**Kick-off: low-profile steering servo for 1/10 drift cars**

Our customer is a radio-control brand that sells mostly through its own web shop. Its drift drivers need a fast digital position servo, low enough to sit under a shock tower. Most returns in this class are stripped gears and burnt motors, so a wheel jammed against a kerb must not kill it, and an owner must be able to change the gears with a screwdriver.

**Fits into**
- Chassis opening 41 × 20.5 mm; four mounting points on 48 × 10 mm, with standard open-ended grommets.
- Standard 25-tooth, 5.9 mm horn with an M3 screw.
- Receiver supply of 6.0 to 7.4 V through a keyed three-way plug at 2.54 mm pitch. The contacts carry 3 A at most.

**Targets**
- Case no higher than 28 mm; 33 mm to the tip of the output shaft.
- Mass with lead under 50 g.
- At 7.4 V: 750°/s unloaded and 0.78 N·m at stall, which is a short pull of 4 kg on a 20 mm horn.
- Hold 0.2 N·m without time limit.
- Travel 90° each way. A false command or a knock must not drive it far beyond that.
- Free play at the horn no more than 0.5°.
- Indoor tracks: carpet fluff and tyre dust, no water.

**Business**
- 10,000 a year.
- Shop price about €80, so the packed unit should cost us no more than €25.

We mill, turn, hob, grind and assemble in house. Regular suppliers cover die casting, sheet metal, plastics and rubber moulding, sintering, metal injection moulding, springs, circuit boards, coatings, die cutting and catalogue parts.

---

**What the numbers ask for**

The 0.78 N·m is a peak; the car mostly steers against far less. So I size the teeth for a short stall and the motor's heat for 0.2 N·m. Speed sets the ratio: 750°/s is 125 rpm at the horn.

A coreless brushed motor, 15 mm across and 13 mm long, turns 22,500 rpm at 7.4 V and gives 8 mN·m at 2.6 A. Divided by 177, that speed becomes 127 rpm, or 763°/s. A cored motor is cheaper, but its heavier rotor is slow to reverse in a countersteer. A brushless one needs three-phase drive and rotor sensing, which €25 does not invite.

I limit the motor to 2.2 A, about 6.6 mN·m. With an estimated train efficiency of 0.70 the output gets 6.6 × 177 × 0.70 = 0.82 N·m. Fresh grease may raise the efficiency to 0.77 and the torque to 0.90 N·m, so the teeth are sized for 0.9.

**Getting a motor and five meshes under a low roof**

The motor stands upright at one end, the output at the other, and the gears run over the motor's top. From the base up, floor, foam and board take 2.5 mm, the motor 13.3, the plate above it 1.3, the gears 6.1 and the roof 2.2. That makes 25.4 mm.

Laid on its side, the motor and its shaft would take 20.4 mm of the 38.5 mm inside length. With the 14.6 mm output wheel that leaves 3.5 mm for the reduction, and it adds a right-angle gear pair.

The compound gears share two pins between motor and output, so the train has three meshes or five. The output wheel has 35 teeth because the end wall is close, which gives 2.33:1. With three meshes the other two would need 8.7:1 each: a 78-tooth wheel, 24 mm across, in a 17.6 mm wide room. Five meshes it is: 9:31, 10:33, 12:31, 12:31 and 15:35.

**Teeth that survive a jammed wheel**

Our finest hob is module 0.3, so the first four meshes use it, with few teeth on the pinions and profile shift to strengthen them. The last mesh is module 0.4.

- The output gear sees 0.9 N·m / 7 mm = 129 N. Over a 4.6 mm face that is 129 / (4.6 × 0.4) = 70 MPa, and about 210 MPa with a form factor of 3. Aluminium 7075, which yields near 500 MPa, carries that and is light. Its flanks' pressure and wear against the hardened pinion have still to be worked out.
- The fourth wheel carries 0.41 N·m, or 88 N on 2.2 mm of face, and about 400 MPa at its roots. It and its steel neighbours are 42CrMo4, hobbed and hardened.
- The first wheel sees only 5 N, so it is moulded acetal: light, quiet at 6,500 rpm and cheap. Its roots are full arcs, since square ones would concentrate stress.

Each compound gear is a pinion whose teeth run on as turned-down stubs into a toothed hole in the wheel. The teeth carry the torque, so metal wheels need only 0.01 mm of press. Hobbing needs no mould for each steel gear, which suits 10,000 a year.

**Pins and bearings**

The long pin takes the worst side load, because both meshes of the fourth gear push the same way: 129 + 88 = 217 N. With 128 N at its foot bush and 2.6 mm to the output mesh, it bends with 0.33 N·m. At 1.99 mm diameter that is about 430 MPa, modest for hardened bearing steel, which yields above 1,500. Brass bushes at both ends spread the load into the resin.

The output turns in two 6 × 10 × 2.5 mm ball bearings, 11.7 mm apart. With a 45 N link load on the horn, taken in the worse direction for each, they see up to about 97 N above and 120 N below, against a static rating near 200 N. Each is pressed into its shell by one ring and slides on the gear by the other, so no pressing force passes through the balls and the top lifts off by hand.

**Knowing the angle, and stopping**

A 5 kΩ potentiometer sits under the output, its neck inside the lower bearing's boss. A magnet and sensor chip would not wear, but the potentiometer costs less. A keyed acetal coupler with crush ribs turns it without play, and fits only one way round.

The controller allows 90° each way. At 96° a 2 mm hardened dowel in the output stem meets a flat-faced block under the roof. At stall it pushes with 0.9 N·m / 6 mm = 150 N.

**Three shells**

Top case, middle case and bottom cover are moulded in glass-filled PBT. A milled aluminium middle case would cool the motor better, but its machining works against the cost target, and the current limit already cuts a long stall to 0.7 W. The top case carries the lugs, the upper bearing and the stops. The middle case holds the motor in a round tower, the pins' feet and the potentiometer. Four 2 × 20 mm screws pass up from below and form their thread in the top case.

**Board and lead**

A 0.8 mm board lies under the motor. The motor's terminals and the potentiometer's legs solder straight into it, so neither needs wires. A die-cut foam pad, squeezed from 1.0 to 0.7 mm, presses it against ledges. The three-core lead leaves through a rubber sleeve whose groove is squeezed between the lower shells. No cable crosses the moving joint.

After 2 s of stall the controller drops the current to 0.5 A. The winding then makes 0.5² × 2.85 Ω = 0.7 W.

**Assembly and gear changes**

1. Press bushes, pins and lower bearing into the middle case. Screw in the potentiometer and the motor, with its pinion already pressed on.
2. Lower the output gear, then the fourth, third, second and first gears. The third wheel has the first wheel's teeth, so it slides down past the motor pinion.
3. Grease, and fit the top case with its bearing and bushes.
4. Turn over, fit and solder the board, add sleeve, pad and cover, and drive the four screws.
5. Calibrate neutral, and test travel, speed and current.

For a gear change, the owner takes out the four screws and lifts the top. The motor and board stay in place.

**Check against the brief**

- Opening: met by the body, 40.5 × 20.0 mm in 41 × 20.5; the 1 mm root radii under the lugs rely on the grommets' thickness. Missed by the lead: its rubber sleeve reaches 7 mm past one end and needs a slot there, which the brief doesn't give. Before release the buyer must confirm that the cars have one, or an exit within the body's outline has to be worked out. The cores would turn down in a recess deeper than the 1.4 mm end wall, which takes room from the board. Mounting pattern, spline, horn screw and plug: met, to the given sizes.
- Height: met, 25.4 mm of 28 over the case and 29.5 mm of 33 over the shaft.
- Mass: met by estimate, 43 g of 50 with lead.
- Speed: to be tested. The free motor gives 763°/s, under 2% in hand, and the train's drag may use that up. Above 0.13 mN·m at the motor it does: the drag has to be worked out before release, and the winding made faster if need be.
- Stall torque: to be tested. The estimate is 0.82 N·m when greased, only 5% in hand. If the train runs dry, efficiency may fall to 0.59 and torque to 0.69 N·m, so grease is a service item. If even the greased train's efficiency falls below 0.67, the current limit must rise and the teeth be sized again.
- Holding 0.2 N·m: the torque is met on paper, the unlimited time is to be tested. It needs at most 0.2 / 177 = 1.1 mN·m, and 0.5 A gives 1.5. Case temperature is to be tested.
- Supply: met. The board takes 6.0 to 7.4 V and 2.5 A at most, against the contacts' 3 A.
- Travel: met, 90° each way with stops at 96°. Repeated blows on the stops are to be tested, once pin and block are worked out for a knock above stall's 150 N.
- Free play: missed. I estimate a little over 0.5° as drawn and about 0.7° with teeth as we hob them. Finer tooth grades cost more, but the fourth pinion and output gear get them all the same. Perfect teeth alone leave it over 0.5°, so before release the train also needs less pin play, and this last mesh less backlash, hobbed to the centre distance that the moulds really give: their 0.02 mm tolerance can use up nearly all the backlash drawn. How much less has to be worked out on the first mouldings. Closer meshes may cost speed, so play and speed are then to be tested.
- Jammed wheel: missed once the first wheel is warm, otherwise to be tested. The steel flanks stand stall stress only as a short peak, and the acetal roots reach about 54 MPa against a yield of 65. Warmed to about 60 °C, acetal yields below that 54, so the first wheel needs a wider face or a stronger resin. The first 2 s of stall, at 14 W, heat the 1.8 g rotor by about 40 K; how soon they may recur has to be worked out.
- Dust: to be tested. The lower seam has stepped lips and the upper one a spigot, but there are no gaskets, and a 0.45 mm gap surrounds the output neck above its bearing. If dust gets in there, the neck needs a seal.
- Gear change with a screwdriver: met for the compound gears, missed for the motor pinion, which is pressed onto its shaft. So from release the middle case is sold as a spare with motor, pinion, potentiometer, output gear, board and lead fitted, held by the same four screws; it will be dear. Pushing a new output gear's coupler onto the potentiometer's shaft, with the board in the way of backing it, is to be tested; if that harms it, the ribs must grip less.
- Cost of €25: not costed; before release it must be, from quotes for 10,000 a year. Moulded shells, brushed motor, potentiometer and acetal first wheel serve it.

The model doesn't yet have the changes named above: it still has no finer tooth grades, the larger pin play and backlash, a 1 mm first wheel in acetal, and a lead sleeve that reaches past the end.

design.py (build123d, millimetres) builds the pieces and their assembly, and ends with product, the parts list, where each made piece names the folder of its shop programs. Part 1 of 2:

FILE: design.py
"""Low-profile digital steering servo: three resin shells, a coreless motor, five spur meshes, a potentiometer and a control board."""
import math
from collections import namedtuple

from build123d import *

# ---------------------------------------------------------------- case
CASE_L, CASE_W, CASE_H = 40.5, 20, 25.4  # fits the 41 x 20.5 opening of a standard servo mount
CORNER_R = 1.3
SEAM_LOW, SEAM_HIGH = 4, 11.1
SEAM_BREAK = 0.1  # chamfer on each rim, which marks the seams
DRAFT, SHOW_DRAFT = 0.5, 1.5
LEAD_IN = 0.3  # chamfer on seats and spigots
FINE_LEAD_IN = 0.1  # the same on gear bores and pins
SLIP = 0.05  # play a side between shells, and between gears on a pin
END_PLAY = 0.15  # of the output gear and of each pin, between the shells

ROOF_Z, SHOULDER_Z = 24.4, 22.8
ROOF_FROM, ROOF_TO = -6, 9  # the level part of the roof
ROOF_BLEND, ROOF_EDGE_R = 20, 0.8
PAD_FROM, PAD_TO, PAD_FLANK = -18, -5.9, 28  # top of the raised pad over the motor
PAD_W, PAD_R = 12, 1
DOME_R, DOME_Z, DOME_FLANK, DOME_FLAT_R = 5.7, 25.1, 40, 3.8  # crowned boss round the output
PIN_BOSS_D, PIN_BOSS_Z = 3.3, 25.2
CREST_R, FOOT_R = 0.2, 0.5  # blends round the tops of pad and pin bosses, and round the output boss's foot
END_WALL, SIDE_WALL, ROOF_WALL = 1, 1.2, 1.1  # top case
LOWER_WALL, FLOOR = 1.4, 1  # middle case and bottom cover
INSIDE_R = 0.4  # where walls meet floor, deck and roof
LIP_W, LIP_H = 0.65, 0.8  # stepped lip at the lower seam

LUG_SPAN, LUG_Z, LUG_T, LUG_ROOT_R = 54.4, 16.3, 2.1, 1
LUG_W, LUG_R = 17.2, 0.8
RIB_SPAN, RIB_H = 51.2, 0.6
RIB_W = 1.2
MOUNT_X, MOUNT_Y, MOUNT_D, MOUNT_GAP = 48, 10, 4.3, 2.6  # standard servo pattern, open-ended for grommets

SCREW_X, SCREW_HEAD_D, SCREW_HEAD_H, SCREW_CROWN = 36.6, 3.6, 1.2, 0.6
SCREW_Y, SCREW_D, SCREW_L = 15.8, 2, 20
SCREW_CLEAR, SCREW_PILOT, PILOT_Z = 2.2, 1.65, 16.3
SCREW_BOSS_R = 2
RECESS_R, RECESS_H, RECESS_BLEND = 2.5, 1.25, 0.4  # open corner recess for each screw head

# ---------------------------------------------------------------- gear train
Gear = namedtuple("Gear", "module teeth shift face angle", defaults=[20])
MOTOR_PINION, FIRST_WHEEL = Gear(0.3, 9, 0.4, 2), Gear(0.3, 31, -0.33, 1)
FIRST_PINION, SECOND_WHEEL = Gear(0.3, 10, 0.45, 1.1), Gear(0.3, 33, -0.28, 0.8)
SECOND_PINION, THIRD_WHEEL = Gear(0.3, 12, 0.5, 1.5), Gear(0.3, 31, -0.33, 1.2)  # this wheel has the first's teeth, so that it slides on and off past the motor pinion
THIRD_PINION, FOURTH_WHEEL = Gear(0.3, 12, 0.5, 2.5), Gear(0.3, 31, -0.33, 2.2)
FOURTH_PINION, OUTPUT_WHEEL = Gear(0.4, 15, 0.3, 5.2), Gear(0.4, 35, -0.3, 4.6)
BACKLASH = 0.02  # in modules, off each tooth's thickness
PRESS, METAL_PRESS = 0.03, 0.01  # interference on diameter, in resin and between metals
HUB_W, HUB_H = 0.4, 0.1  # thrust land on top of each pinion
GATE_X, GATE_POCKET_D, GATE_POCKET_H = 2.7, 1.3, 0.4  # the first wheel's gate is sunk, so that its vestige clears the roof

OUTPUT_X, LONG_PIN_X, SHORT_PIN_X = 11.7, 1.7, -4.8
MOTOR_X = -10.85  # leaves the moulded wheel 0.03 of backlash; all seats are core pins, trimmed to 0.02 at the moulds' trial
LONG_BORE, SHORT_BORE, PIN_PLAY = 2, 1.5, 0.01  # the two slow gears' bores, and the play that is ground off their pins
FAST_EASE = 0.02  # the two fast gears, whose play hardly reaches the output, are bored this much freer
LONG_PIN_D, SHORT_PIN_D = LONG_BORE - PIN_PLAY, SHORT_BORE - PIN_PLAY
LONG_PIN_L, SHORT_PIN_L = 14.5, 8.5
Bush = namedtuple("Bush", "bore d length")  # each pin is pressed into a bush at its foot, and slides into one in the roof
PIN_BUSH, LONG_ROOF_BUSH = Bush(LONG_PIN_D - METAL_PRESS, 3.5, 2.2), Bush(LONG_BORE, 3, 2.4)
TOWER_BUSH, SHORT_ROOF_BUSH = Bush(SHORT_PIN_D - METAL_PRESS, 3.5, 1.3), Bush(SHORT_BORE, 2.5, 1.2)
BUSH_NOSE, BUSH_WALL = 0.25, 1  # chamfer on the end that goes in first, and resin round them

# ---------------------------------------------------------------- decks and bought units
DECK_Z, DECK_T = 11.8, 1.6  # the deck is also the spigot for the top case
WELL_R, WELL_Z, POT_Z = 6.6, 10, 8.8  # well for the output gear, and the potentiometer's seat under it
TOWER_R, TOWER_Z, TOWER_T = 8.3, 17.1, TOWER_BUSH.length  # motor tower
MOTOR_D, MOTOR_L, MOTOR_SHAFT_D, MOTOR_SHAFT_L = 15, 13, 1.2, 7.4
MOTOR_NOSE_D, MOTOR_NOSE_H, MOTOR_CAP_H = 4, 1, 0.3
PINION_PRESS = 0.017  # the motor pinion drives by this grip alone, an H6 bore on an h6 shaft
MOTOR_PINION_BORE = MOTOR_SHAFT_D - PINION_PRESS
MOTOR_PCD, MOTOR_TAP_L = 10, 2.4
TERMINAL_PITCH, TERMINAL_D, TERMINAL_L = 9, 0.8, 1.5
SMALL_SCREW_D, SMALL_SCREW_CLEAR, SMALL_SCREW_PILOT = 1.6, 1.8, 1.3
MOTOR_SCREW_L, POT_SCREW_L = 3, 6
POT_BOSS_D, POT_BOSS_Z = 3.4, 14.8  # blind bosses on the deck for the potentiometer's screws
POT_W, POT_H, POT_EAR_T, POT_EAR_R = 11, 3.6, 1.6, 1.8
POT_EARS = [(-6.8, -6.4), (-6.8, 6.4)]  # from its shaft
POT_BUSH_D, POT_BUSH_H, POT_SHAFT_D, POT_SHAFT_H = 4, 3.6, 2.5, 7
POT_FLAT = 0.65  # its shaft's one flat, from the axis; it faces the motor at mid-travel
LEG_PITCH, LEG_Y, LEG_DROP = 2, 6.5, 3  # the potentiometer's stiff legs, which leave its side and bend down through the board
LEG_W, LEG_T, LEG_POINT = 0.6, 0.4, 0.5
BEARING_BORE, BEARING_D, BEARING_W = 6, 10, 2.5  # MR106
SHOULDER_D, RELIEF_D, RELIEF_H = 7, 8.8, 0.15  # each shoulder touches one ring only
LOWER_BEARING_Z, UPPER_BEARING_Z = 10.4, 22.1
RING_PLAY = 0.01  # each bearing is pressed into its shell by one ring; the output gear slides on the other

# ---------------------------------------------------------------- output gear
TIP_Z, NECK_D = 29.5, 5.3
SPLINE_TEETH, SPLINE_D, SPLINE_H, SPLINE_CHAMFER = 25, 5.9, 3.5, 0.3  # standard 25T servo horn serration
SPLINE_ROOT_D, SPLINE_GROOVE = 5.35, 90  # straight V flanks: tooth and groove are equally wide at half depth
HORN_THREAD, HORN_DEPTH, HORN_DRILL, HORN_DRILL_DEPTH = 3, 5, 2.5, 6.5  # M3 for the horn screw
SKIRT_D, SKIRT_Z, OUTPUT_WHEEL_Z = 12, 10.5, 12.3
HEX_AF, HEX_H, CHIP_ROOM = 4.5, 3, 0.8  # broached seat of the coupler
KEY_W, KEY_R = 1.2, 3.4  # keyway at one corner of that seat, opposite the stop pin: the coupler goes in one way only
CRUSH, SHAFT_CRUSH = 0.09, 0.04  # interference of the coupler's crush ribs, in the hexagon and on the potentiometer's shaft
CRUSH_R, CRUSH_PITCH = 0.3, 1.1  # their radius and spacing
STOP_D, STOP_L, STOP_DRILL = 2, 8, 1.8  # stop pin, pressed crosswise into the stem
STOP_Z, STOP_REACH = 20.2, 7  # its height, and its tip from the output's axis
STOP_BOX_L, STOP_BOX_WALL, STOP_BOX_Z = 5.4, 1.4, 18.6  # cored block under the roof, one wall in line with the pin's push
STOP_BOX_Y = 5.1  # its inner side, clear of the upper bearing's way in
TRAVEL, OVERRUN = 90, 6  # the controller's limit each way, and the room to brake beyond it before the stop

# ---------------------------------------------------------------- board and lead
BOARD_L, BOARD_W, BOARD_T = 35.2, 16.8, 0.8
STEP_R, STEP_Z = RECESS_R + 0.8, RECESS_H + FLOOR  # the cover's wall round each recess
BOARD_NOTCH_R = STEP_R + 0.2
LEDGE_XS, LEDGE_W, LEDGE_REACH = (-3, 13), 1, 0.8  # ribs that hold the board down
TERMINAL_HOLE_D = 1  # for the motor's terminals and the potentiometer's legs
FOAM_L, FOAM_W, FOAM_R, FOAM_T, FOAM_HOLE_D = 29, 15, 1, 1, 2.5
LEAD_Z, CORE_D = 3, 1.2
CORE_PITCH, LEAD_PAD_X = 1.25, 15.9
COLLAR_FROM, COLLAR_TO, SLEEVE_TIP = 21.4, 22.6, 27.4
NECK_H, COLLAR_H, TAPER_ROOT_H, TAPER_TIP_H = 3, 3.8, 3, 2.3
SLEEVE_BLEND = 0.2
GROOVE_H, FLANGE_T = 2.2, 0.8
NOTCH_H = GROOVE_H - 0.25  # the shells squeeze the sleeve's 1 of rubber by a quarter, so that it grips the cores
LEAD_DROOP = [(31.5, -0.8, 1.8, -22), (39.5, -4.8, CORE_D / 2, -20)]  # x, y, z and heading of the lead where it hangs from the sleeve
LEAD_LOOP = [(47, -6.5, 0), (53, -0.5, 90), (48, 5, 165), (41, 8.5, 140), (35, 14.5, 135), (24, 19, 180)]  # x, y and heading where it lies: 80 long in all
PLUG_L, PLUG_W, PLUG_H, PLUG_PITCH = 14, 7.8, 2.6, 2.54  # keyed three-way receiver plug
PLUG_X, PLUG_Y = 12, 19  # where it lies, behind the case
CONTACT_W, CONTACT_L = 1.6, 11

# ---------------------------------------------------------------- heights that follow
MOTOR_Z = TOWER_Z - TOWER_T
BOARD_TOP = MOTOR_Z - MOTOR_L - MOTOR_CAP_H
BOARD_Z = BOARD_TOP - BOARD_T
PIN_TOP = MOTOR_Z + SHORT_PIN_L
BUSH_Z = PIN_TOP - LONG_PIN_L
PIN_SEAT_Z = PIN_TOP + END_PLAY
FOURTH_Z = BUSH_Z + PIN_BUSH.length + SLIP
SECOND_Z = FOURTH_Z + FOURTH_PINION.face + FOURTH_WHEEL.face + HUB_H + SLIP
THIRD_Z = TOWER_Z + SLIP
FIRST_Z = THIRD_Z + THIRD_PINION.face + THIRD_WHEEL.face + HUB_H + SLIP
LEG_TIP_Z = MOTOR_Z - MOTOR_L - TERMINAL_L
MOTOR_PINION_Z = MOTOR_Z + MOTOR_SHAFT_L - MOTOR_PINION.face
SEAT_TOP = LOWER_BEARING_Z + BEARING_W
COUPLER_Z = SEAT_TOP + RELIEF_H
OUTPUT_WHEEL_TOP = OUTPUT_WHEEL_Z + OUTPUT_WHEEL.face
JOURNAL_Z = UPPER_BEARING_Z - END_PLAY
JOURNAL_TOP = UPPER_BEARING_Z + BEARING_W
STEM_R = SHOULDER_D / 2
STOP_DEPTH = STOP_L - STOP_REACH + STEM_R
STOP_ANGLE = TRAVEL + OVERRUN
SPLINE_Z = TIP_Z - SPLINE_H
SCREW_PLACES = [(i * SCREW_X / 2, j * SCREW_Y / 2) for i in (-1, 1) for j in (-1, 1)]
MOTOR_SCREW_PLACES = [(MOTOR_X, j * MOTOR_PCD / 2) for j in (-1, 1)]
TERMINAL_PLACES = [(MOTOR_X, j * TERMINAL_PITCH / 2) for j in (-1, 1)]
POT_SCREW_PLACES = [(OUTPUT_X + x, y) for x, y in POT_EARS]
LEG_PLACES = [(OUTPUT_X + i * LEG_PITCH, LEG_Y) for i in (-1, 0, 1)]

UP = (Align.CENTER, Align.CENTER, Align.MIN)
DOWN = (Align.CENTER, Align.CENTER, Align.MAX)


def slope(degrees):
    return math.tan(math.radians(degrees))


def polar(radius, angle):
    return radius * math.cos(angle), radius * math.sin(angle)


def drill_point(d):
    """Height of a 118 degree drill's cone."""
    return d / 2 / slope(59)


def half_section(*corners, x=0):
    """Half section of a round feature whose axis stands at x, from (radius, z) corners."""
    with BuildSketch(Plane.XZ) as section:
        Polygon(*[(x + r, z) for r, z in corners], align=None)
    return section.sketch


def drafted(plan, height, angle):
    """A plan extruded up (or down, if height is negative), its walls leaning in by angle."""
    blocks = []
    for face in plan.faces():
        with BuildPart() as block:
            extrude(face, amount=height, dir=(0, 0, 1))
            walls = [f for f in block.faces() if f.bounding_box().size.Z > abs(height) / 2]
            draft(walls, Plane.XY.offset(face.center().Z), math.copysign(angle, height))
        blocks += block.solids()
    return blocks


def upright(x):
    return Axis((x, 0, 0), (0, 0, 1))


# ================================================================ teeth
def tip_r(gear):
    return gear.module * (gear.teeth / 2 + 1 + gear.shift)


def root_r(gear):
    return gear.module * (gear.teeth / 2 - 1.25 + gear.shift)


def stub_d(pinion):
    """A pinion's teeth are turned down to this diameter where its wheel is pressed on."""
    return round(2 * root_r(pinion) + 2.2 * pinion.module, 1)


def socket_drill(pinion):
    """The wheel's pilot hole clears the fillets between the stubs."""
    return round(2 * root_r(pinion) + 0.15, 1)


def flank(gear, top):
    """Corners of one flank from the root to the radius top, as (radius, angle from the tooth's middle); the last three lie on the involute."""
    alpha, pitch = math.radians(gear.angle), gear.module * gear.teeth / 2
    base, root = pitch * math.cos(alpha), root_r(gear)
    half = gear.module * (math.pi / 2 + 2 * gear.shift * math.tan(alpha) - BACKLASH) / (2 * pitch) + math.tan(alpha) - alpha
    low, high = (math.sqrt(max(r / base, 1) ** 2 - 1) for r in (root, top))
    involute = [(base * math.hypot(1, roll), half - roll + math.atan(roll)) for roll in (low, 0.35 * low + 0.65 * high, high)]
    return [(root, half)] * (root < base) + involute


def teeth(gear, top=None, round_roots=False):
    """Outline of a spur gear with a tooth on +X, its teeth ending at the radius top; with round_roots, one arc joins the involutes of each gap."""
    side, step = flank(gear, top or tip_r(gear)), 2 * math.pi / gear.teeth
    if round_roots:
        side = side[-3:]
    with BuildSketch() as outline:
        with BuildLine():
            for k in range(gear.teeth):
                rise, fall = ([polar(r, k * step + way * a) for r, a in side] for way in (-1, 1))
                for points in (rise, fall):
                    if len(points) > 3:
                        Line(*points[:2])
                    ThreePointArc(*points[-3:])
                ThreePointArc(rise[-1], polar(side[-1][0], k * step), fall[-1])
                ThreePointArc(fall[0], polar(root_r(gear), (k + 0.5) * step), polar(side[0][0], (k + 1) * step - side[0][1]))
        make_face()
    return outline.sketch


def socket(pinion, press):
    """The toothed hole of a wheel: tight on the lands of its pinion's stubs."""
    with BuildSketch() as hole:
        add(teeth(pinion, top=(stub_d(pinion) - press) / 2))
        Circle(socket_drill(pinion) / 2)
    return hole.sketch


def meshed(pinion, wheel, wheel_angle, way, tooth=0):
    """The angle at which a pinion's teeth fit a wheel that lies in the direction way, turned on by so many teeth."""
    return way + (tooth - (0.5 - (way + 180 - wheel_angle) * wheel.teeth / 360) % 1) * 360 / pinion.teeth


# ================================================================ shells
def corner_blocks(radius):
    """The case's four corners, each rounded about its screw."""
    with BuildSketch() as corners:
        with GridLocations(SCREW_X + 2 * radius, SCREW_Y + 2 * radius, 2, 2):
            RectangleRounded(4 * radius, 4 * radius, radius)
    return corners.sketch


def room(length, width, z, boss_r):
    """Plan of a shell's inside at height z, with a block of radius boss_r round each screw."""
    with BuildSketch(Plane.XY.offset(z)) as plan:
        Rectangle(length, width)
        add(corner_blocks(boss_r), mode=Mode.SUBTRACT)
        fillet([v for v in plan.vertices() if abs(v.X) > length / 2 - 0.01 or abs(v.Y) > width / 2 - 0.01], 0.5)
    return plan.sketch


def pocket(plan, height):
    """The room inside a shell: a drafted plan whose far end is rounded."""
    with BuildPart() as hollow:
        add(drafted(plan, height, DRAFT))
        fillet(hollow.edges().group_by(Axis.Z)[-1 if height > 0 else 0], INSIDE_R)
    return hollow.part


def case_plan(z):
    with BuildSketch(Plane.XY.offset(z)) as plan:
        RectangleRounded(CASE_L, CASE_W, CORNER_R)
    return plan.sketch


def under_roof(drop):
    """Side view of all that lies drop or more below the roof."""
    end, ridge, eaves = CASE_L / 2, ROOF_Z - drop, SHOULDER_Z - drop
    with BuildSketch(Plane.XZ) as side:
        Polygon((-end - 1, 0), (end + 1, 0), (end + 1, eaves), (ROOF_TO, ridge), (ROOF_FROM, ridge), (-end - 1, eaves), align=None)
        fillet(side.vertices().group_by(Axis.Y)[-1], ROOF_BLEND)
    return side.sketch


def pad_plan(z, inset):
    """Plan of the roof pad's flanks at height z."""
    spread = (CASE_H - z) * slope(PAD_FLANK) - inset
    with BuildSketch(Plane.XY.offset(z)) as plan:
        with Locations(((PAD_FROM + PAD_TO) / 2, 0)):
            RectangleRounded(PAD_TO - PAD_FROM + 2 * spread, PAD_W + 2 * spread, PAD_R + (CASE_H - z) * slope(PAD_FLANK))
    return plan.sketch


def lead_section(x, height):
    """Section of the lead sleeve at x: the same wall all round the three cores."""
    with BuildSketch(Plane.YZ.offset(x)) as section:
        with Locations((0, LEAD_Z)):
            RectangleRounded(height + 2 * CORE_PITCH, height, height / 5)
    return section.sketch


def lead_bore(x):
    """Section of the sleeve's bore at x: a lobe for each core."""
    with BuildSketch(Plane.YZ.offset(x)) as bore:
        with Locations((0, LEAD_Z)):
            Rectangle(2 * CORE_PITCH, CORE_D / 2)
            with GridLocations(CORE_PITCH, 0, 3, 1):
                Circle(CORE_D / 2)
    return bore.sketch


def lead_notch(z0, z1):
    """The notch in the end wall that catches the sleeve's groove, from z0 to z1."""
    with BuildSketch(Plane.YZ.offset(CASE_L / 2 - LOWER_WALL - 0.5)) as notch:
        with Locations((0, (z0 + z1) / 2)):
            RectangleRounded(NOTCH_H + 2 * CORE_PITCH, z1 - z0, NOTCH_H / 5)
    return notch.sketch


def lips(play):
    """Plan of the lips at the lower seam, along the four straight walls."""
    length, width = CASE_L - 2 * LOWER_WALL, CASE_W - 2 * LOWER_WALL
    short = 2 * (SCREW_BOSS_R + 0.8 - play)
    with BuildSketch(Plane.XY.offset(SEAM_LOW)) as plan:
        Rectangle(SCREW_X - short, width + 2 * (LIP_W + play))
        Rectangle(length + 2 * (LIP_W + play), SCREW_Y - short)
    return plan.sketch


def bush_seat(bush, x, mouth, way):
    """Half section of a bush's seat at x, which runs up (way 1) or down (way -1) from its mouth."""
    seat, floor = (bush.d - PRESS) / 2, mouth + way * bush.length
    return half_section((0, mouth), (seat + FINE_LEAD_IN, mouth), (seat, mouth + way * FINE_LEAD_IN), (seat, floor - way * BUSH_NOSE), (seat - BUSH_NOSE, floor), (0, floor), x=x)


def stop_blocks(z):
    """Plan of the two stop blocks at their root z: each has a flat face for the side of the stop pin."""
    wall_y, lean = CASE_W / 2 - SIDE_WALL + 0.1, slope(OVERRUN)
    face_x = OUTPUT_X - (STOP_D / 2 - (z - STOP_Z) * slope(DRAFT)) / math.cos(math.radians(OVERRUN))
    near, far = face_x - STOP_BOX_Y * lean, face_x - wall_y * lean
    back = near - STOP_BOX_L
    with BuildSketch() as plan:
        Polygon((back, STOP_BOX_Y), (near, STOP_BOX_Y), (far, wall_y), (back, wall_y), align=None)
        with Locations((far, wall_y), (back, wall_y)):
            RegularPolygon(0.8, 4)  # gussets into the side wall
        with Locations(((back + far) / 2, STOP_BOX_Y + STOP_BOX_WALL)):
            RectangleRounded(far - back - 2 * STOP_BOX_WALL, wall_y, INSIDE_R, align=(Align.CENTER, Align.MIN), mode=Mode.SUBTRACT)
        mirror(about=Plane.XZ)
    return Plane.XY.offset(z) * plan.sketch


def make_top_case():
    pad_foot = SHOULDER_Z - 0.2
    with BuildPart() as hollow:  # the gear room
        add(drafted(room(CASE_L - 2 * END_WALL, CASE_W - 2 * SIDE_WALL, SEAM_HIGH, SCREW_BOSS_R), ROOF_Z - SEAM_HIGH, DRAFT))
        extrude(under_roof(ROOF_WALL), amount=CASE_W, both=True, mode=Mode.INTERSECT)
        fillet([e for e in hollow.edges() if e.bounding_box().min.Z > LUG_Z and e.length < CASE_W - 2 * SIDE_WALL - 1], INSIDE_R)
        add(drafted(pad_plan(pad_foot - ROOF_WALL, 1.5), CASE_H - pad_foot, PAD_FLANK))

    with BuildPart() as lugs:
        with BuildSketch(Plane.XY.offset(LUG_Z), mode=Mode.PRIVATE) as plan:
            RectangleRounded(LUG_SPAN, LUG_W, LUG_R)
            with GridLocations(MOUNT_X, MOUNT_Y, 2, 2):
                Circle(MOUNT_D / 2, mode=Mode.SUBTRACT)
            with GridLocations(MOUNT_X + MOUNT_D, MOUNT_Y, 2, 2):
                Rectangle(MOUNT_D, MOUNT_GAP, mode=Mode.SUBTRACT)
        add(drafted(plan.sketch, LUG_T + LUG_ROOT_R, DRAFT))
        add(drafted(plan.sketch, -LUG_ROOT_R, DRAFT))
        with BuildSketch(Plane.XZ) as side:  # the root radii run out into the end walls
            with Locations((0, LUG_Z + LUG_T / 2)):
                Rectangle(LUG_SPAN + 1, LUG_T)
                Rectangle(CASE_L - 0.2, LUG_T + 4 * LUG_ROOT_R)
            fillet([v for v in side.vertices() if abs(v.X) < CASE_L / 2 and abs(v.Y - LUG_Z - LUG_T / 2) < LUG_T / 2 + 0.1], LUG_ROOT_R)
        extrude(amount=CASE_W, both=True, mode=Mode.INTERSECT)

    with BuildPart() as pin_boss:
        Cone(PIN_BOSS_D / 2 + 0.6, PIN_BOSS_D / 2, 1.2, align=DOWN)
        fillet(pin_boss.edges().sort_by(Axis.Z)[-1], CREST_R)

    with BuildPart() as case:
        # walls, widest at the lugs' seating face, where the mould parts
        add(drafted(case_plan(LUG_Z), CASE_H - LUG_Z, SHOW_DRAFT))
        add(drafted(case_plan(LUG_Z), SEAM_HIGH - LUG_Z, DRAFT))
        extrude(under_roof(0), amount=CASE_W, both=True, mode=Mode.INTERSECT)
        fillet([e for e in case.edges() if e.bounding_box().min.Z > SHOULDER_Z - 0.1 and e.length < CASE_W - 1 and (abs(e.center().Y) > 1 or abs(e.center().X) > CASE_L / 2 - 1)], ROOF_EDGE_R)
        chamfer(case.edges().group_by(Axis.Z)[0], SEAM_BREAK)

        # lugs, each with a rib
        add(lugs.part)
        with BuildSketch(Plane.XY.offset(LUG_Z + LUG_T)):
            Rectangle(RIB_SPAN, RIB_W)
        extrude(amount=RIB_H, taper=5)

        # roof pad, output boss and the two gear pin bosses
        add(drafted(pad_plan(pad_foot, 0), CASE_H - pad_foot, PAD_FLANK))
        fillet(case.edges().group_by(Axis.Z)[-1], CREST_R)
        dome_foot = DOME_R + (DOME_Z - pad_foot) * slope(DOME_FLANK)
        revolve(half_section((0, pad_foot), (dome_foot, pad_foot), (DOME_R, DOME_Z), (DOME_FLAT_R, CASE_H), (0, CASE_H), x=OUTPUT_X), upright(OUTPUT_X))
        fillet([e for e in case.edges().filter_by(GeomType.CIRCLE) if abs(e.radius - DOME_R) < 0.01], 0.8)
        dome_flank = min(case.faces().filter_by(GeomType.CONE), key=lambda f: f.distance_to((OUTPUT_X + DOME_R + 1, 0, ROOF_Z - 0.5)))
        fillet([e for e in dome_flank.edges() if e.bounding_box().max.Z < ROOF_Z + 0.01], FOOT_R)
        with Locations((LONG_PIN_X, 0, PIN_BOSS_Z), (SHORT_PIN_X, 0, PIN_BOSS_Z)):
            add(pin_boss.part)

        add(hollow.part, mode=Mode.SUBTRACT)

        # bearing boss and the two stop blocks
        ring, root_z = BEARING_D / 2 + ROOF_WALL, ROOF_Z - ROOF_WALL + 0.1
        with Locations((OUTPUT_X, 0, UPPER_BEARING_Z)):
            Cone(ring, ring + 0.1, root_z - UPPER_BEARING_Z, align=UP)
        add(drafted(stop_blocks(root_z), STOP_BOX_Z - root_z, DRAFT))
        seat = (BEARING_D - PRESS) / 2
        revolve(half_section((0, UPPER_BEARING_Z), (seat + SLIP, UPPER_BEARING_Z), (seat, UPPER_BEARING_Z + LEAD_IN), (seat, JOURNAL_TOP), (RELIEF_D / 2, JOURNAL_TOP), (RELIEF_D / 2 - LEAD_IN, JOURNAL_TOP + RELIEF_H),
                             (SPLINE_D / 2 + 0.15, JOURNAL_TOP + RELIEF_H), (SPLINE_D / 2 + 0.15, CASE_H), (0, CASE_H), x=OUTPUT_X), upright(OUTPUT_X), mode=Mode.SUBTRACT)

        # bosses and blind seats of the pins' bushes; the long pin's boss is cut back beside the first wheel
        with BuildSketch(Plane.XY.offset(root_z), mode=Mode.PRIVATE) as boss:
            with Locations((LONG_PIN_X, 0)):
                Circle(LONG_ROOF_BUSH.d / 2 + BUSH_WALL)
            with Locations((LONG_PIN_X - LONG_ROOF_BUSH.d / 4, 0)):
                Rectangle(CASE_W, CASE_W, align=(Align.MAX, Align.CENTER), mode=Mode.SUBTRACT)
        add(drafted(boss.sketch, PIN_SEAT_Z - LONG_ROOF_BUSH.length - root_z, SHOW_DRAFT))
        with Locations((SHORT_PIN_X, 0, PIN_SEAT_Z - SHORT_ROOF_BUSH.length)):
            Cone(SHORT_ROOF_BUSH.d / 2 + BUSH_WALL, SHORT_ROOF_BUSH.d / 2 + BUSH_WALL + SLIP, SHORT_ROOF_BUSH.length - FINE_LEAD_IN, align=UP)
        for bush, x in ((LONG_ROOF_BUSH, LONG_PIN_X), (SHORT_ROOF_BUSH, SHORT_PIN_X)):
            revolve(bush_seat(bush, x, PIN_SEAT_Z - bush.length, 1), upright(x), mode=Mode.SUBTRACT)

        # screw holes: clearance, a lead-in, then the pilot
        with Locations(*[(x, y, SEAM_HIGH) for x, y in SCREW_PLACES]):
            Cone(SCREW_CLEAR / 2 + 0.05, SCREW_CLEAR / 2, PILOT_Z - LEAD_IN - SEAM_HIGH, align=UP, mode=Mode.SUBTRACT)
        with Locations(*[(x, y, PILOT_Z) for x, y in SCREW_PLACES]):
            Cone(SCREW_CLEAR / 2, SCREW_PILOT / 2, LEAD_IN, align=DOWN, mode=Mode.SUBTRACT)
            Cylinder(SCREW_PILOT / 2, RECESS_H + SCREW_L + 0.6 - PILOT_Z, align=UP, mode=Mode.SUBTRACT)
    return case.part


def make_middle_case():
    under, inner = DECK_Z - DECK_T, CASE_W / 2 - LOWER_WALL
    with BuildPart() as case:
        # walls, widest at the upper rim, where the mould parts
        add(drafted(case_plan(SEAM_HIGH - SEAM_BREAK), SEAM_LOW - SEAM_HIGH + SEAM_BREAK, DRAFT))
        chamfer(case.edges().group_by(Axis.Z)[0], SEAM_BREAK)
        add(drafted(case_plan(SEAM_HIGH - SEAM_BREAK), SEAM_BREAK, 45))

        # spigot deck, motor tower, screw bosses and lower lips
        add(drafted(room(CASE_L - 2 * (END_WALL + SLIP), CASE_W - 2 * (SIDE_WALL + SLIP), SEAM_HIGH, SCREW_BOSS_R + SLIP), DECK_Z - SEAM_HIGH, DRAFT))
        chamfer(case.edges().group_by(Axis.Z)[-1], 0.2)
        with Locations((MOTOR_X, 0, DECK_Z - LEAD_IN)):
            Cone(TOWER_R + SLIP, TOWER_R, TOWER_Z - DECK_Z + LEAD_IN, align=UP)
        fillet(case.edges().group_by(Axis.Z)[-1], 0.5)
        with Locations((SHORT_PIN_X, 0, DECK_Z - LEAD_IN)):
            Cone(TOWER_BUSH.d / 2 + BUSH_WALL + SLIP, TOWER_BUSH.d / 2 + BUSH_WALL, TOWER_Z - DECK_Z + LEAD_IN, align=UP)
        with Locations(*[(x, y, DECK_Z - LEAD_IN) for x, y in POT_SCREW_PLACES]):
            Cone(POT_BOSS_D / 2 + SLIP, POT_BOSS_D / 2, POT_BOSS_Z - DECK_Z + LEAD_IN, align=UP)
        add(drafted(lips(0), -LIP_H, 3))

        # room for the electrics, with the potentiometer's seat and the ledges for the board
        add(pocket(room(CASE_L - 2 * LOWER_WALL, 2 * inner, SEAM_LOW - LIP_H, SCREW_BOSS_R), under - SEAM_LOW + LIP_H), mode=Mode.SUBTRACT)
        with BuildSketch(Plane.XY.offset(under), mode=Mode.PRIVATE) as seat:
            seat_x = POT_SCREW_PLACES[0][0] - POT_EAR_R
            with Locations((seat_x, 0)):
                Rectangle(CASE_L / 2 - LOWER_WALL / 2 - seat_x, CASE_W - LOWER_WALL, align=(Align.MIN, Align.CENTER))
            with Locations((LONG_PIN_X, 0)):
                Circle(PIN_BUSH.d / 2 + 1.1)
        add(drafted(seat.sketch, POT_Z - under, 2))
        with BuildSketch(Plane.XY.offset(under), mode=Mode.PRIVATE) as ledges:
            with Locations(*[(x, j * (inner - LEDGE_REACH / 2 - 0.03)) for x in LEDGE_XS for j in (-1, 1)]):
                Rectangle(LEDGE_W + 0.14, LEDGE_REACH + 0.14)
        add(drafted(ledges.sketch, BOARD_TOP - under, DRAFT))
        extrude(lead_notch(0, LEAD_Z + NOTCH_H / 2), amount=LOWER_WALL + 1, mode=Mode.SUBTRACT)

        # motor pocket with its pilot, screw holes and the seat of the short pin's bush
        can, nose = MOTOR_D / 2 + SLIP, MOTOR_NOSE_D / 2 + 0.02
        revolve(half_section((0, under - INSIDE_R), (can + SLIP + LEAD_IN, under - INSIDE_R), (can + LEAD_IN, under), (can + SLIP, under + LEAD_IN), (can, MOTOR_Z), (nose + 0.2, MOTOR_Z),
                             (nose, MOTOR_Z + 0.2), (nose, TOWER_Z), (0, TOWER_Z), x=MOTOR_X), upright(MOTOR_X), mode=Mode.SUBTRACT)
        with Locations(*[(x, y, TOWER_Z) for x, y in MOTOR_SCREW_PLACES]):
            Hole(SMALL_SCREW_CLEAR / 2, TOWER_T)
        with Locations((SHORT_PIN_X, 0, TOWER_Z)):
            CounterSinkHole((TOWER_BUSH.d - PRESS) / 2, TOWER_BUSH.d / 2 + FINE_LEAD_IN, TOWER_T, 90)

        # well with the lower bearing's boss, bored for the potentiometer
        boss, bore, top = (BEARING_BORE + PRESS) / 2, POT_BUSH_D / 2 + 0.02, SEAT_TOP - 0.1
        with Locations((OUTPUT_X, 0, WELL_Z)):
            Cone(WELL_R, WELL_R + 0.1, DECK_Z - WELL_Z, align=UP, mode=Mode.SUBTRACT)
        revolve(half_section((0, WELL_Z), (SHOULDER_D / 2 + 0.1, WELL_Z), (SHOULDER_D / 2, LOWER_BEARING_Z), (boss, LOWER_BEARING_Z), (boss, top - LEAD_IN), (boss - 0.15, top), (0, top), x=OUTPUT_X), upright(OUTPUT_X))
        revolve(half_section((0, POT_Z), (bore + LEAD_IN, POT_Z), (bore, POT_Z + LEAD_IN), (bore, WELL_Z + 1), (bore + 0.03, top), (0, top), x=OUTPUT_X), upright(OUTPUT_X), mode=Mode.SUBTRACT)
        with Locations(*[Location((x, y, POT_Z), (180, 0, 0)) for x, y in POT_SCREW_PLACES]):
            CounterSinkHole(SMALL_SCREW_PILOT / 2, SMALL_SCREW_CLEAR / 2, POT_SCREW_L - POT_EAR_T + 0.6, 90)

        # seat of the pin bush, and the case screws' holes
        with Locations((LONG_PIN_X, 0, DECK_Z)):
            CounterSinkHole((PIN_BUSH.d - PRESS) / 2, PIN_BUSH.d / 2 + FINE_LEAD_IN, DECK_Z - BUSH_Z, 90)
        with Locations(*[(x, y, SEAM_LOW) for x, y in SCREW_PLACES]):
            Cone(SCREW_CLEAR / 2 + 0.07, SCREW_CLEAR / 2, SEAM_HIGH - SEAM_LOW, align=UP, mode=Mode.SUBTRACT)
    return case.part


def make_bottom_cover():
    length, width = CASE_L - 2 * LOWER_WALL, CASE_W - 2 * LOWER_WALL
    with BuildPart() as recesses:
        add(drafted(corner_blocks(RECESS_R), RECESS_H, 2))
        fillet(recesses.edges().group_by(Axis.Z)[-1], RECESS_BLEND)

    with BuildPart() as cover:
        add(drafted(case_plan(SEAM_LOW - SEAM_BREAK), SEAM_BREAK - SEAM_LOW, SHOW_DRAFT))
        fillet(cover.edges().group_by(Axis.Z)[0], 0.3)
        add(drafted(case_plan(SEAM_LOW - SEAM_BREAK), SEAM_BREAK, 45))

        # corner recesses for the screw heads
        add(recesses.part, mode=Mode.SUBTRACT)
        with Locations(*[(x, y, SEAM_LOW) for x, y in SCREW_PLACES]):
            Hole(SCREW_CLEAR / 2, SEAM_LOW)

        # room for the board, stepped round the recesses; rebate for the lips; notch for the sleeve
        add(drafted(room(length, width, SEAM_LOW, SCREW_BOSS_R), STEP_Z - SEAM_LOW, DRAFT), mode=Mode.SUBTRACT)
        inset = 2 * (SEAM_LOW - STEP_Z) * slope(DRAFT)
        add(pocket(room(length - inset, width - inset, STEP_Z, STEP_R), FLOOR - STEP_Z), mode=Mode.SUBTRACT)
        add(drafted(lips(SLIP), -LIP_H - 0.1, 3), mode=Mode.SUBTRACT)
        extrude(lead_notch(LEAD_Z - NOTCH_H / 2, SEAM_LOW + 1), amount=LOWER_WALL + 1, mode=Mode.SUBTRACT)
    return cover.part


def make_lead_sleeve():
    wall_in, wall_out = CASE_L / 2 - LOWER_WALL - 0.1, CASE_L / 2
    with BuildPart() as sleeve:
        extrude(lead_section(wall_in, NECK_H), amount=-FLANGE_T)  # inner flange
        extrude(lead_section(wall_in, GROOVE_H), amount=wall_out - wall_in)  # groove
        extrude(lead_section(wall_out, NECK_H), amount=COLLAR_FROM - wall_out)
        extrude(lead_section(COLLAR_FROM, COLLAR_H), amount=COLLAR_TO - COLLAR_FROM)
        fillet([e for f in sleeve.faces().filter_by(Axis.X) for e in f.outer_wire().edges() if f.bounding_box().size.Z > COLLAR_H - 0.01], SLEEVE_BLEND)
        loft([lead_section(COLLAR_TO, TAPER_ROOT_H), lead_section(SLEEVE_TIP, TAPER_TIP_H)], ruled=True)
        fillet([e for e in sleeve.edges() if abs(e.center().X - COLLAR_TO) < 0.001 and e.distance_to(lead_section(COLLAR_TO, TAPER_ROOT_H)) < 0.001], 0.75 * SLEEVE_BLEND)
        extrude(lead_bore(SLEEVE_TIP), amount=wall_in - FLANGE_T - SLEEVE_TIP, mode=Mode.SUBTRACT)
    return sleeve.part


# ================================================================ gears
def output_outside():
    """Turned outline of the output gear, from the spline's tip to the skirt, as (radius, z)."""
    spline, neck, journal, wheel, skirt = SPLINE_D / 2, NECK_D / 2, (BEARING_BORE - RING_PLAY) / 2, tip_r(OUTPUT_WHEEL), SKIRT_D / 2
    return [(spline - SPLINE_CHAMFER, TIP_Z), (spline, TIP_Z - SPLINE_CHAMFER), (spline, SPLINE_Z), (neck, SPLINE_Z), (neck, JOURNAL_TOP), (journal - 0.15, JOURNAL_TOP), (journal, JOURNAL_TOP - LEAD_IN),
            (journal, JOURNAL_Z), (STEM_R, JOURNAL_Z), (STEM_R, OUTPUT_WHEEL_TOP), (wheel - 0.2, OUTPUT_WHEEL_TOP), (wheel, OUTPUT_WHEEL_TOP - 0.2),
            (wheel, OUTPUT_WHEEL_Z), (skirt, OUTPUT_WHEEL_Z), (skirt, SKIRT_Z + 0.2), (skirt - 0.2, SKIRT_Z)]


def output_recess():
    """Bored seat of the lower bearing, from its mouth inward, as (radius, z)."""
    seat = (BEARING_D + RING_PLAY) / 2
    return [(seat + LEAD_IN, SKIRT_Z), (seat, SKIRT_Z + LEAD_IN), (seat, SEAT_TOP), (RELIEF_D / 2, SEAT_TOP), (RELIEF_D / 2 - LEAD_IN, COUPLER_Z), (HEX_AF / 2 + LEAD_IN, COUPLER_Z), (HEX_AF / 2, COUPLER_Z + LEAD_IN)]


def serration():
    """Corners of the spline's V grooves, with a groove on +X; the flanks run on a little past the tips."""
    step, lean = 2 * math.pi / SPLINE_TEETH, slope(SPLINE_GROOVE / 2)
    x, y = polar((SPLINE_D + SPLINE_ROOT_D) / 4, step / 4)
    side = [(r, y + (r - x) * lean) for r in (SPLINE_ROOT_D / 2, SPLINE_D / 2 + 0.02)]
    groove = [(r, -w) for r, w in side[::-1]] + side
    return [polar(math.hypot(r, w), k * step + math.atan2(w, r)) for k in range(SPLINE_TEETH) for r, w in groove]


def keyed_hexagon(play):
    """Plan of the coupler's seat, smaller all round by play."""
    with BuildSketch() as plan:
        RegularPolygon(HEX_AF / 2 - play, 6, major_radius=False)
        Rectangle(KEY_R - play, KEY_W - 2 * play, align=(Align.MAX, Align.CENTER))
    return plan.sketch


def make_output_gear():
    pilot_end, horn_end = COUPLER_Z + HEX_H + CHIP_ROOM, TIP_Z - HORN_DRILL_DEPTH
    horn_hole = [(0, horn_end - drill_point(HORN_DRILL)), (HORN_DRILL / 2, horn_end), (HORN_DRILL / 2, TIP_Z - HORN_DEPTH), (HORN_THREAD / 2, TIP_Z - HORN_DEPTH), (HORN_THREAD / 2, TIP_Z - 0.15), (HORN_THREAD / 2 + 0.15, TIP_Z)]
    with BuildPart() as gear:
        revolve(half_section(*output_outside(), *output_recess(), (HEX_AF / 2, pilot_end), (0, pilot_end + drill_point(HEX_AF)), *horn_hole), Axis.Z)
        with BuildSketch(Plane.XY.offset(SPLINE_Z)):
            Circle(SPLINE_D)
            Polygon(*serration(), align=None, mode=Mode.SUBTRACT)
        extrude(amount=SPLINE_H, mode=Mode.SUBTRACT)
        with BuildSketch(Plane.XY.offset(OUTPUT_WHEEL_Z)):
            Circle(tip_r(OUTPUT_WHEEL) + 1)
            add(teeth(OUTPUT_WHEEL, tip_r(OUTPUT_WHEEL) + 0.02), mode=Mode.SUBTRACT)
        extrude(amount=OUTPUT_WHEEL.face, mode=Mode.SUBTRACT)
        with BuildSketch(Plane.XY.offset(COUPLER_Z)):
            add(keyed_hexagon(0))
        extrude(amount=HEX_H, mode=Mode.SUBTRACT)
        seat, reamed = (STOP_D - METAL_PRESS) / 2, STEM_R - STOP_DEPTH  # stop pin's hole
        with BuildSketch(Plane.XY.offset(STOP_Z)):
            Polygon((STEM_R, 0), (STEM_R, seat + FINE_LEAD_IN), (STEM_R - FINE_LEAD_IN, seat), (reamed, seat), (reamed, STOP_DRILL / 2), (reamed - 0.5, STOP_DRILL / 2), (reamed - 0.5 - drill_point(STOP_DRILL), 0), align=None)
        revolve(axis=Axis((0, 0, STOP_Z), (1, 0, 0)), mode=Mode.SUBTRACT)
    return gear.part


def pinion_outside(pinion, wheel, bore):
    """Turned outline of a pinion, from its hub to its foot, as (radius, z)."""
    hub, stub, land, tip = bore / 2 + HUB_W, stub_d(pinion) / 2, pinion.face + wheel.face, tip_r(pinion)
    return [(hub, land + HUB_H), (hub + HUB_H, land), (stub - FINE_LEAD_IN, land), (stub, land - 2 * FINE_LEAD_IN), (stub, pinion.face), (tip, pinion.face), (tip, FINE_LEAD_IN), (tip - FINE_LEAD_IN, 0)]


def compound_pinion(pinion, wheel, bore):
    """A pinion whose teeth run on as stubs through its wheel."""
    top, hole = pinion.face + wheel.face + HUB_H, bore / 2
    with BuildPart() as part:
        revolve(half_section(*pinion_outside(pinion, wheel, bore), (hole + FINE_LEAD_IN, 0), (hole, FINE_LEAD_IN), (hole, top - FINE_LEAD_IN), (hole + FINE_LEAD_IN, top)), Axis.Z)
        extrude(teeth(pinion, top=tip_r(pinion) + 0.02), amount=top, mode=Mode.INTERSECT)
    return part.part


def compound_wheel(wheel, pinion, press, round_roots=False):
    """A wheel with a toothed hole for its pinion, countersunk on the side that goes on first."""
    with BuildPart() as part:
        extrude(teeth(wheel, round_roots=round_roots), amount=wheel.face)
        extrude(socket(pinion, press), amount=wheel.face, mode=Mode.SUBTRACT)
        mouth = stub_d(pinion) / 2 + SLIP
        Cone(mouth, mouth - wheel.face, wheel.face, align=UP, mode=Mode.SUBTRACT)
    return part.part


def make_first_pinion():
    return compound_pinion(FIRST_PINION, FIRST_WHEEL, SHORT_BORE + FAST_EASE)


def make_second_pinion():
    return compound_pinion(SECOND_PINION, SECOND_WHEEL, LONG_BORE + FAST_EASE)


def make_third_pinion():
    return compound_pinion(THIRD_PINION, THIRD_WHEEL, SHORT_BORE)


def make_fourth_pinion():
    return compound_pinion(FOURTH_PINION, FOURTH_WHEEL, LONG_BORE)


def make_first_wheel():
    with BuildPart() as wheel:
        add(compound_wheel(FIRST_WHEEL, FIRST_PINION, PRESS, round_roots=True))  # the mould forms the root fillets, which the hob leaves on the metal wheels
        with Locations((GATE_X, 0, FIRST_WHEEL.face)):
            Cone(GATE_POCKET_D / 2 - SLIP, GATE_POCKET_D / 2, GATE_POCKET_H, align=DOWN, mode=Mode.SUBTRACT)
    return wheel.part


def make_second_wheel():
    return compound_wheel(SECOND_WHEEL, SECOND_PINION, METAL_PRESS)


def make_third_wheel():
    return compound_wheel(THIRD_WHEEL, THIRD_PINION, METAL_PRESS)


def make_fourth_wheel():
    return compound_wheel(FOURTH_WHEEL, FOURTH_PINION, METAL_PRESS)


def make_motor_pinion():
    with BuildPart() as pinion:
        extrude(teeth(MOTOR_PINION), amount=MOTOR_PINION.face)
        with Locations(Plane.YX):
            CounterSinkHole(MOTOR_PINION_BORE / 2, MOTOR_SHAFT_D / 2 + FINE_LEAD_IN, MOTOR_PINION.face, 90)
    return pinion.part


def gear_pin(d, length):
    with BuildPart() as pin:
        Cylinder(d / 2, length, align=UP)
        chamfer(pin.edges().filter_by(GeomType.CIRCLE), 1.5 * FINE_LEAD_IN)
    return pin.part


def make_long_pin():
    return gear_pin(LONG_PIN_D, LONG_PIN_L)


def make_short_pin():
    return gear_pin(SHORT_PIN_D, SHORT_PIN_L)


def knurled_bush(bush, nose):
    """A bush, knurled outside; its foot has the chamfer nose, and its top a lead-in for the pin."""
    with BuildPart() as part:
        Cylinder(bush.d / 2, bush.length, align=UP)
        chamfer(part.edges().sort_by(Axis.Z)[0], nose)
        with Locations((0, 0, bush.length)):
            CounterSinkHole(bush.bore / 2, bush.bore / 2 + FINE_LEAD_IN, bush.length, 90)
    return part.part


def make_pin_bush():
    return knurled_bush(PIN_BUSH, FINE_LEAD_IN)


def make_tower_bush():
    return knurled_bush(TOWER_BUSH, FINE_LEAD_IN)


def make_long_roof_bush():
    return knurled_bush(LONG_ROOF_BUSH, BUSH_NOSE)


def make_short_roof_bush():
    return knurled_bush(SHORT_ROOF_BUSH, BUSH_NOSE)


def make_coupler():  # its key and its one flat clock the wiper to the stop pin, and its crush ribs take up all play
    outer, bore, rib = (HEX_AF + CRUSH) / 2, POT_SHAFT_D / 2 + 2 * SLIP, CRUSH_R - SHAFT_CRUSH / 2
    with BuildPart() as coupler:
        with BuildSketch():
            add(keyed_hexagon(SLIP))
            fillet(vertices(), 0.2)
            with PolarLocations(outer - CRUSH_R, 6, 30):
                with GridLocations(0, CRUSH_PITCH, 1, 2):
                    Circle(CRUSH_R)
        extrude(amount=HEX_H)
        with BuildSketch():
            Circle(bore)
            with Locations((-POT_FLAT - 2 * SLIP, 0)):
                Rectangle(bore, 2 * bore, align=(Align.MAX, Align.CENTER), mode=Mode.SUBTRACT)
            with Locations(*[(-POT_FLAT - rib, j * CRUSH_PITCH / 2) for j in (-1, 1)], *[polar(POT_SHAFT_D / 2 + rib, j * math.pi / 4) for j in (-1, 1)]):
                Circle(CRUSH_R, mode=Mode.SUBTRACT)
        extrude(amount=HEX_H, mode=Mode.SUBTRACT)
        revolve(half_section((0, 0), (HEX_AF, 0), (KEY_R, HEX_H - KEY_R + HEX_AF / 2 - LEAD_IN), (HEX_AF / 2 - LEAD_IN, HEX_H), (0, HEX_H)), Axis.Z, mode=Mode.INTERSECT)
        Cone(bore + FINE_LEAD_IN, POT_FLAT - FINE_LEAD_IN, bore - POT_FLAT + 2 * FINE_LEAD_IN, align=UP, mode=Mode.SUBTRACT)
    return coupler.part


# ================================================================ board
def board_plan():
    with BuildSketch() as plan:
        Rectangle(BOARD_L, BOARD_W)
        add(corner_blocks(BOARD_NOTCH_R), mode=Mode.SUBTRACT)
    return plan.sketch


def make_control_board():
    with BuildPart() as board:
        extrude(board_plan(), amount=BOARD_T)
        with Locations(*TERMINAL_PLACES, *LEG_PLACES):
            Hole(TERMINAL_HOLE_D / 2)
    return board.part


def pad_corners():
    """Outline of the insulating pad: one corner is cut away under the potentiometer's legs."""
    x, y = FOAM_L / 2, FOAM_W / 2
    notch_x, notch_y = (v - FOAM_HOLE_D / 2 for v in LEG_PLACES[0])
    return [(-x, -y), (x, -y), (x, notch_y), (notch_x, notch_y), (notch_x, y), (-x, y)]


def make_insulating_pad():  # foam, drawn at its free thickness: it presses the board onto the ledges
    with BuildPart() as pad:
        with BuildSketch():
            Polygon(*pad_corners(), align=None)
            fillet(vertices(), FOAM_R)
            with Locations(*TERMINAL_PLACES):
                Circle(FOAM_HOLE_D / 2, mode=Mode.SUBTRACT)
        extrude(amount=FOAM_T)
    return pad.part

# ================================================================ bought parts
def make_motor_can():  # origin on the front face; the magnet stands inside the winding's gap
    can, nose, bore = MOTOR_D / 2, MOTOR_NOSE_D / 2, MOTOR_SHAFT_D / 2 + 0.02
    with BuildPart() as motor:
        revolve(half_section((bore, MOTOR_NOSE_H), (nose - 0.2, MOTOR_NOSE_H), (nose, MOTOR_NOSE_H - 0.2), (nose, 0), (can - LEAD_IN, 0), (can, -LEAD_IN), (can, -MOTOR_L),
                             (3, -MOTOR_L), (3, -MOTOR_L - MOTOR_CAP_H), (bore, -MOTOR_L - MOTOR_CAP_H)), Axis.Z)
        revolve(half_section((0, -11.8), (6.7, -11.8), (6.7, -3), (5.6, -3), (5.6, -10.2), (0, -10.2)), Axis.Z, mode=Mode.SUBTRACT)
        with PolarLocations(MOTOR_PCD / 2, 2, 90):
            Hole(SMALL_SCREW_D / 2, MOTOR_TAP_L)
        with Locations((0, 0, -MOTOR_L)):
            with PolarLocations(TERMINAL_PITCH / 2, 2, 90):
                Cylinder(TERMINAL_D / 2, TERMINAL_L, align=DOWN)
    return motor.part


def make_motor_rotor():  # shaft, commutator disc and self-supporting winding
    shaft = MOTOR_SHAFT_D / 2
    with BuildPart() as rotor:
        revolve(half_section((0, MOTOR_SHAFT_L), (shaft - FINE_LEAD_IN, MOTOR_SHAFT_L), (shaft, MOTOR_SHAFT_L - 2 * FINE_LEAD_IN), (shaft, -10.25), (1.5, -10.25), (1.5, -10.6), (5.85, -10.6), (5.85, -3.4),
                             (6.45, -3.4), (6.45, -11.4), (1.5, -11.4), (1.5, -11.75), (shaft, -11.75), (shaft, -MOTOR_L), (0, -MOTOR_L)), Axis.Z)
    return rotor.part


def make_potentiometer_body():  # origin on the seating face
    with BuildPart() as pot:
        with BuildSketch():
            RectangleRounded(POT_W, POT_W, 1.5)
        extrude(amount=-POT_H)
        with BuildSketch():
            for x, y in POT_EARS:
                SlotCenterPoint((x + 1.5, y - math.copysign(1.5, y)), (x, y), 2 * POT_EAR_R)
        extrude(amount=-POT_EAR_T)
        with Locations(*[(x, y, -POT_EAR_T) for x, y in POT_EARS]):
            Cylinder(POT_EAR_R, POT_H, align=DOWN, mode=Mode.SUBTRACT)
            Hole(SMALL_SCREW_CLEAR / 2)
        Cylinder(POT_BUSH_D / 2, POT_BUSH_H, align=UP)
        chamfer(pot.edges().group_by(Axis.Z)[-1], LEAD_IN)
        for x, y in LEG_PLACES:
            with Locations((x - OUTPUT_X, y + LEG_T / 2, -LEG_DROP)):
                Box(LEG_W, y + LEG_T / 2 - POT_W / 2, LEG_T, align=(Align.CENTER, Align.MAX, Align.MIN))
            with BuildSketch(Plane.XZ.offset(-y)):
                with Locations((x - OUTPUT_X, LEG_TIP_Z - POT_Z)):
                    length = POT_Z - LEG_DROP - LEG_TIP_Z
                    Polygon((-0.1, 0), (0.1, 0), (LEG_W / 2, LEG_POINT), (LEG_W / 2, length), (-LEG_W / 2, length), (-LEG_W / 2, LEG_POINT), align=None)
            extrude(amount=LEG_T / 2, both=True)
        revolve(half_section((0, -2.5), (4.2, -2.5), (4.2, -1.4), (POT_SHAFT_D / 2 + 0.02, -1.4), (POT_SHAFT_D / 2 + 0.02, POT_BUSH_H), (0, POT_BUSH_H)), Axis.Z, mode=Mode.SUBTRACT)
    return pot.part


def make_potentiometer_shaft():  # with the wiper's disc
    shaft = POT_SHAFT_D / 2
    with BuildPart() as rotor:
        revolve(half_section((0, -2.45), (4, -2.45), (4, -1.45), (shaft, -1.45), (shaft, POT_SHAFT_H - LEAD_IN), (shaft - LEAD_IN, POT_SHAFT_H), (0, POT_SHAFT_H)), Axis.Z)
        with Locations((-POT_FLAT, 0, POT_BUSH_H + 0.3)):
            Box(POT_SHAFT_D, POT_SHAFT_D, POT_SHAFT_H, align=(Align.MAX, Align.CENTER, Align.MIN), mode=Mode.SUBTRACT)
    return rotor.part


def bearing_ring(inner_d, outer_d):
    with BuildPart() as ring:
        Cylinder(outer_d / 2, BEARING_W, align=UP)
        Hole(inner_d / 2)
        chamfer(ring.edges().filter_by(GeomType.CIRCLE), 0.15)
    return ring.part


def make_bearing_inner_ring():
    return bearing_ring(BEARING_BORE, SHOULDER_D + 0.3)


def make_bearing_outer_ring():
    with BuildPart() as ring:
        add(bearing_ring(SHOULDER_D + 0.4, BEARING_D))
        with Locations((0, 0, 0), (0, 0, BEARING_W)):
            Hole(RELIEF_D / 2, 0.2)  # balls and cage lie below the faces
    return ring.part


def make_stop_pin():
    with BuildPart() as pin:
        revolve(half_section((0, 0), (STOP_D / 2 - 0.09, 0), (STOP_D / 2, 0.35), (STOP_D / 2, STOP_L), (0, STOP_L)), Axis.Z)
        fillet(pin.edges().sort_by(Axis.Z)[-1], 0.16)
    return pin.part


def pan_screw(d, length, head_d, head_h, crown, point):
    """Pan head screw with a domed head and a cross recess; origin under the head, shank toward -Z."""
    dome = (head_d ** 2 / 4 + crown ** 2) / (2 * crown)
    with BuildPart() as screw:
        Cylinder(head_d / 2, head_h, align=UP)
        with Locations((0, 0, head_h - dome)):
            Sphere(dome, mode=Mode.INTERSECT)
        fillet([e for e in screw.edges().filter_by(GeomType.CIRCLE) if e.is_closed and e.center().Z > 0.1], 0.3)
        revolve(half_section((0, 0), (0, -length), (0.3 * d, -length), (d / 2, point - length), (d / 2, 0)), Axis.Z)
        for plane in (Plane.XZ, Plane.YZ):
            with BuildSketch(plane):
                Polygon((-0.15 * d, 0.2 * head_h), (0.15 * d, 0.2 * head_h), (0.5 * d, head_h), (-0.5 * d, head_h), align=None)
            extrude(amount=0.12 * d, both=True, mode=Mode.SUBTRACT)
    return screw.part


def make_case_screw():
    return pan_screw(SCREW_D, SCREW_L, SCREW_HEAD_D, SCREW_HEAD_H, SCREW_CROWN, 0.8)


def make_motor_screw():
    return pan_screw(SMALL_SCREW_D, MOTOR_SCREW_L, 3.2, 1.3, 0.5, 0.2)


def make_potentiometer_screw():
    return pan_screw(SMALL_SCREW_D, POT_SCREW_L, 3, 1.3, 0.4, 1.3)


def make_plug_housing():  # origin under the end where the cores enter
    with BuildPart() as plug:
        with BuildSketch(Plane.YZ):
            Rectangle(PLUG_W, PLUG_H, align=(Align.CENTER, Align.MIN))
            with Locations((-PLUG_W / 2 - 0.35, PLUG_H - 0.4)):
                Rectangle(0.7, 0.8)  # key, on the signal side
        extrude(amount=-PLUG_L)
        with Locations(*[(0, j * PLUG_PITCH, PLUG_H / 2) for j in (-1, 0, 1)]):
            Box(2 * (PLUG_L - 1), CONTACT_W, CONTACT_W, mode=Mode.SUBTRACT)
            Box(2 * PLUG_L, 0.9, 0.9, mode=Mode.SUBTRACT)
        with Locations(*[(-PLUG_L / 2, j * PLUG_PITCH, PLUG_H) for j in (-1, 0, 1)]):
            Box(3, 1.2, PLUG_H / 2, mode=Mode.SUBTRACT)  # latch windows
    return plug.part


def make_plug_contact():  # crimp socket for a 0.64 square pin
    with BuildPart() as contact:
        Box(CONTACT_L, CONTACT_W, CONTACT_W, align=(Align.MIN, Align.CENTER, Align.CENTER))
        Box(CONTACT_L + 1, 0.7, 0.7, mode=Mode.SUBTRACT)
        with Locations(Plane.YZ.offset(CONTACT_L)):
            Hole(CORE_D / 2, 3)
        with Locations((PLUG_L / 2, 0, CONTACT_W / 2)):
            Box(1, 1, 0.6)  # latch
    return contact.part


if __name__ == "__main__":
    fourth_angle = meshed(FOURTH_PINION, OUTPUT_WHEEL, 0, 0)
    third_angle = meshed(THIRD_PINION, FOURTH_WHEEL, fourth_angle, 0, tooth=8)  # the third and first wheels stand tooth over tooth at the motor pinion
    second_angle = meshed(SECOND_PINION, THIRD_WHEEL, third_angle, 180)
    first_angle = meshed(FIRST_PINION, SECOND_WHEEL, second_angle, 0, tooth=8)
    motor_angle = meshed(MOTOR_PINION, FIRST_WHEEL, first_angle, 0)
    inner_ring, outer_ring = make_bearing_inner_ring(), make_bearing_outer_ring()
    case_screw, motor_screw, pot_screw, contact = make_case_screw(), make_motor_screw(), make_potentiometer_screw(), make_plug_contact()
    head_down = (180, 0, 0)

    assembly = Compound(children=[
        Location((0, 0, 0)) * make_middle_case(),  # Middle case-1
        Location((0, 0, 0)) * make_top_case(),  # Top case-1
        Location((0, 0, 0)) * make_bottom_cover(),  # Bottom cover-1
        *[Location((x, y, RECESS_H), head_down) * case_screw for x, y in SCREW_PLACES],  # Case screw
        Location((0, 0, 0)) * make_lead_sleeve(),  # Lead sleeve-1
        Location((OUTPUT_X, 0, 0)) * make_output_gear(),  # Output gear-1
        Location((OUTPUT_X + STOP_REACH - STOP_L, 0, STOP_Z), (0, 90, 0)) * make_stop_pin(),  # Stop pin-1
        Location((OUTPUT_X, 0, COUPLER_Z)) * make_coupler(),  # Coupler-1
        *[Location((OUTPUT_X, 0, z)) * inner_ring for z in (LOWER_BEARING_Z, UPPER_BEARING_Z)],  # Bearing inner ring
        *[Location((OUTPUT_X, 0, z)) * outer_ring for z in (LOWER_BEARING_Z, UPPER_BEARING_Z)],  # Bearing outer ring
        Location((LONG_PIN_X, 0, BUSH_Z)) * make_pin_bush(),  # Pin bush-1
        Location((SHORT_PIN_X, 0, MOTOR_Z)) * make_tower_bush(),  # Tower bush-1
        Location((LONG_PIN_X, 0, PIN_SEAT_Z), head_down) * make_long_roof_bush(),  # Long roof bush-1
        Location((SHORT_PIN_X, 0, PIN_SEAT_Z), head_down) * make_short_roof_bush(),  # Short roof bush-1
        Location((LONG_PIN_X, 0, BUSH_Z)) * make_long_pin(),  # Long pin-1
        Location((SHORT_PIN_X, 0, MOTOR_Z)) * make_short_pin(),  # Short pin-1
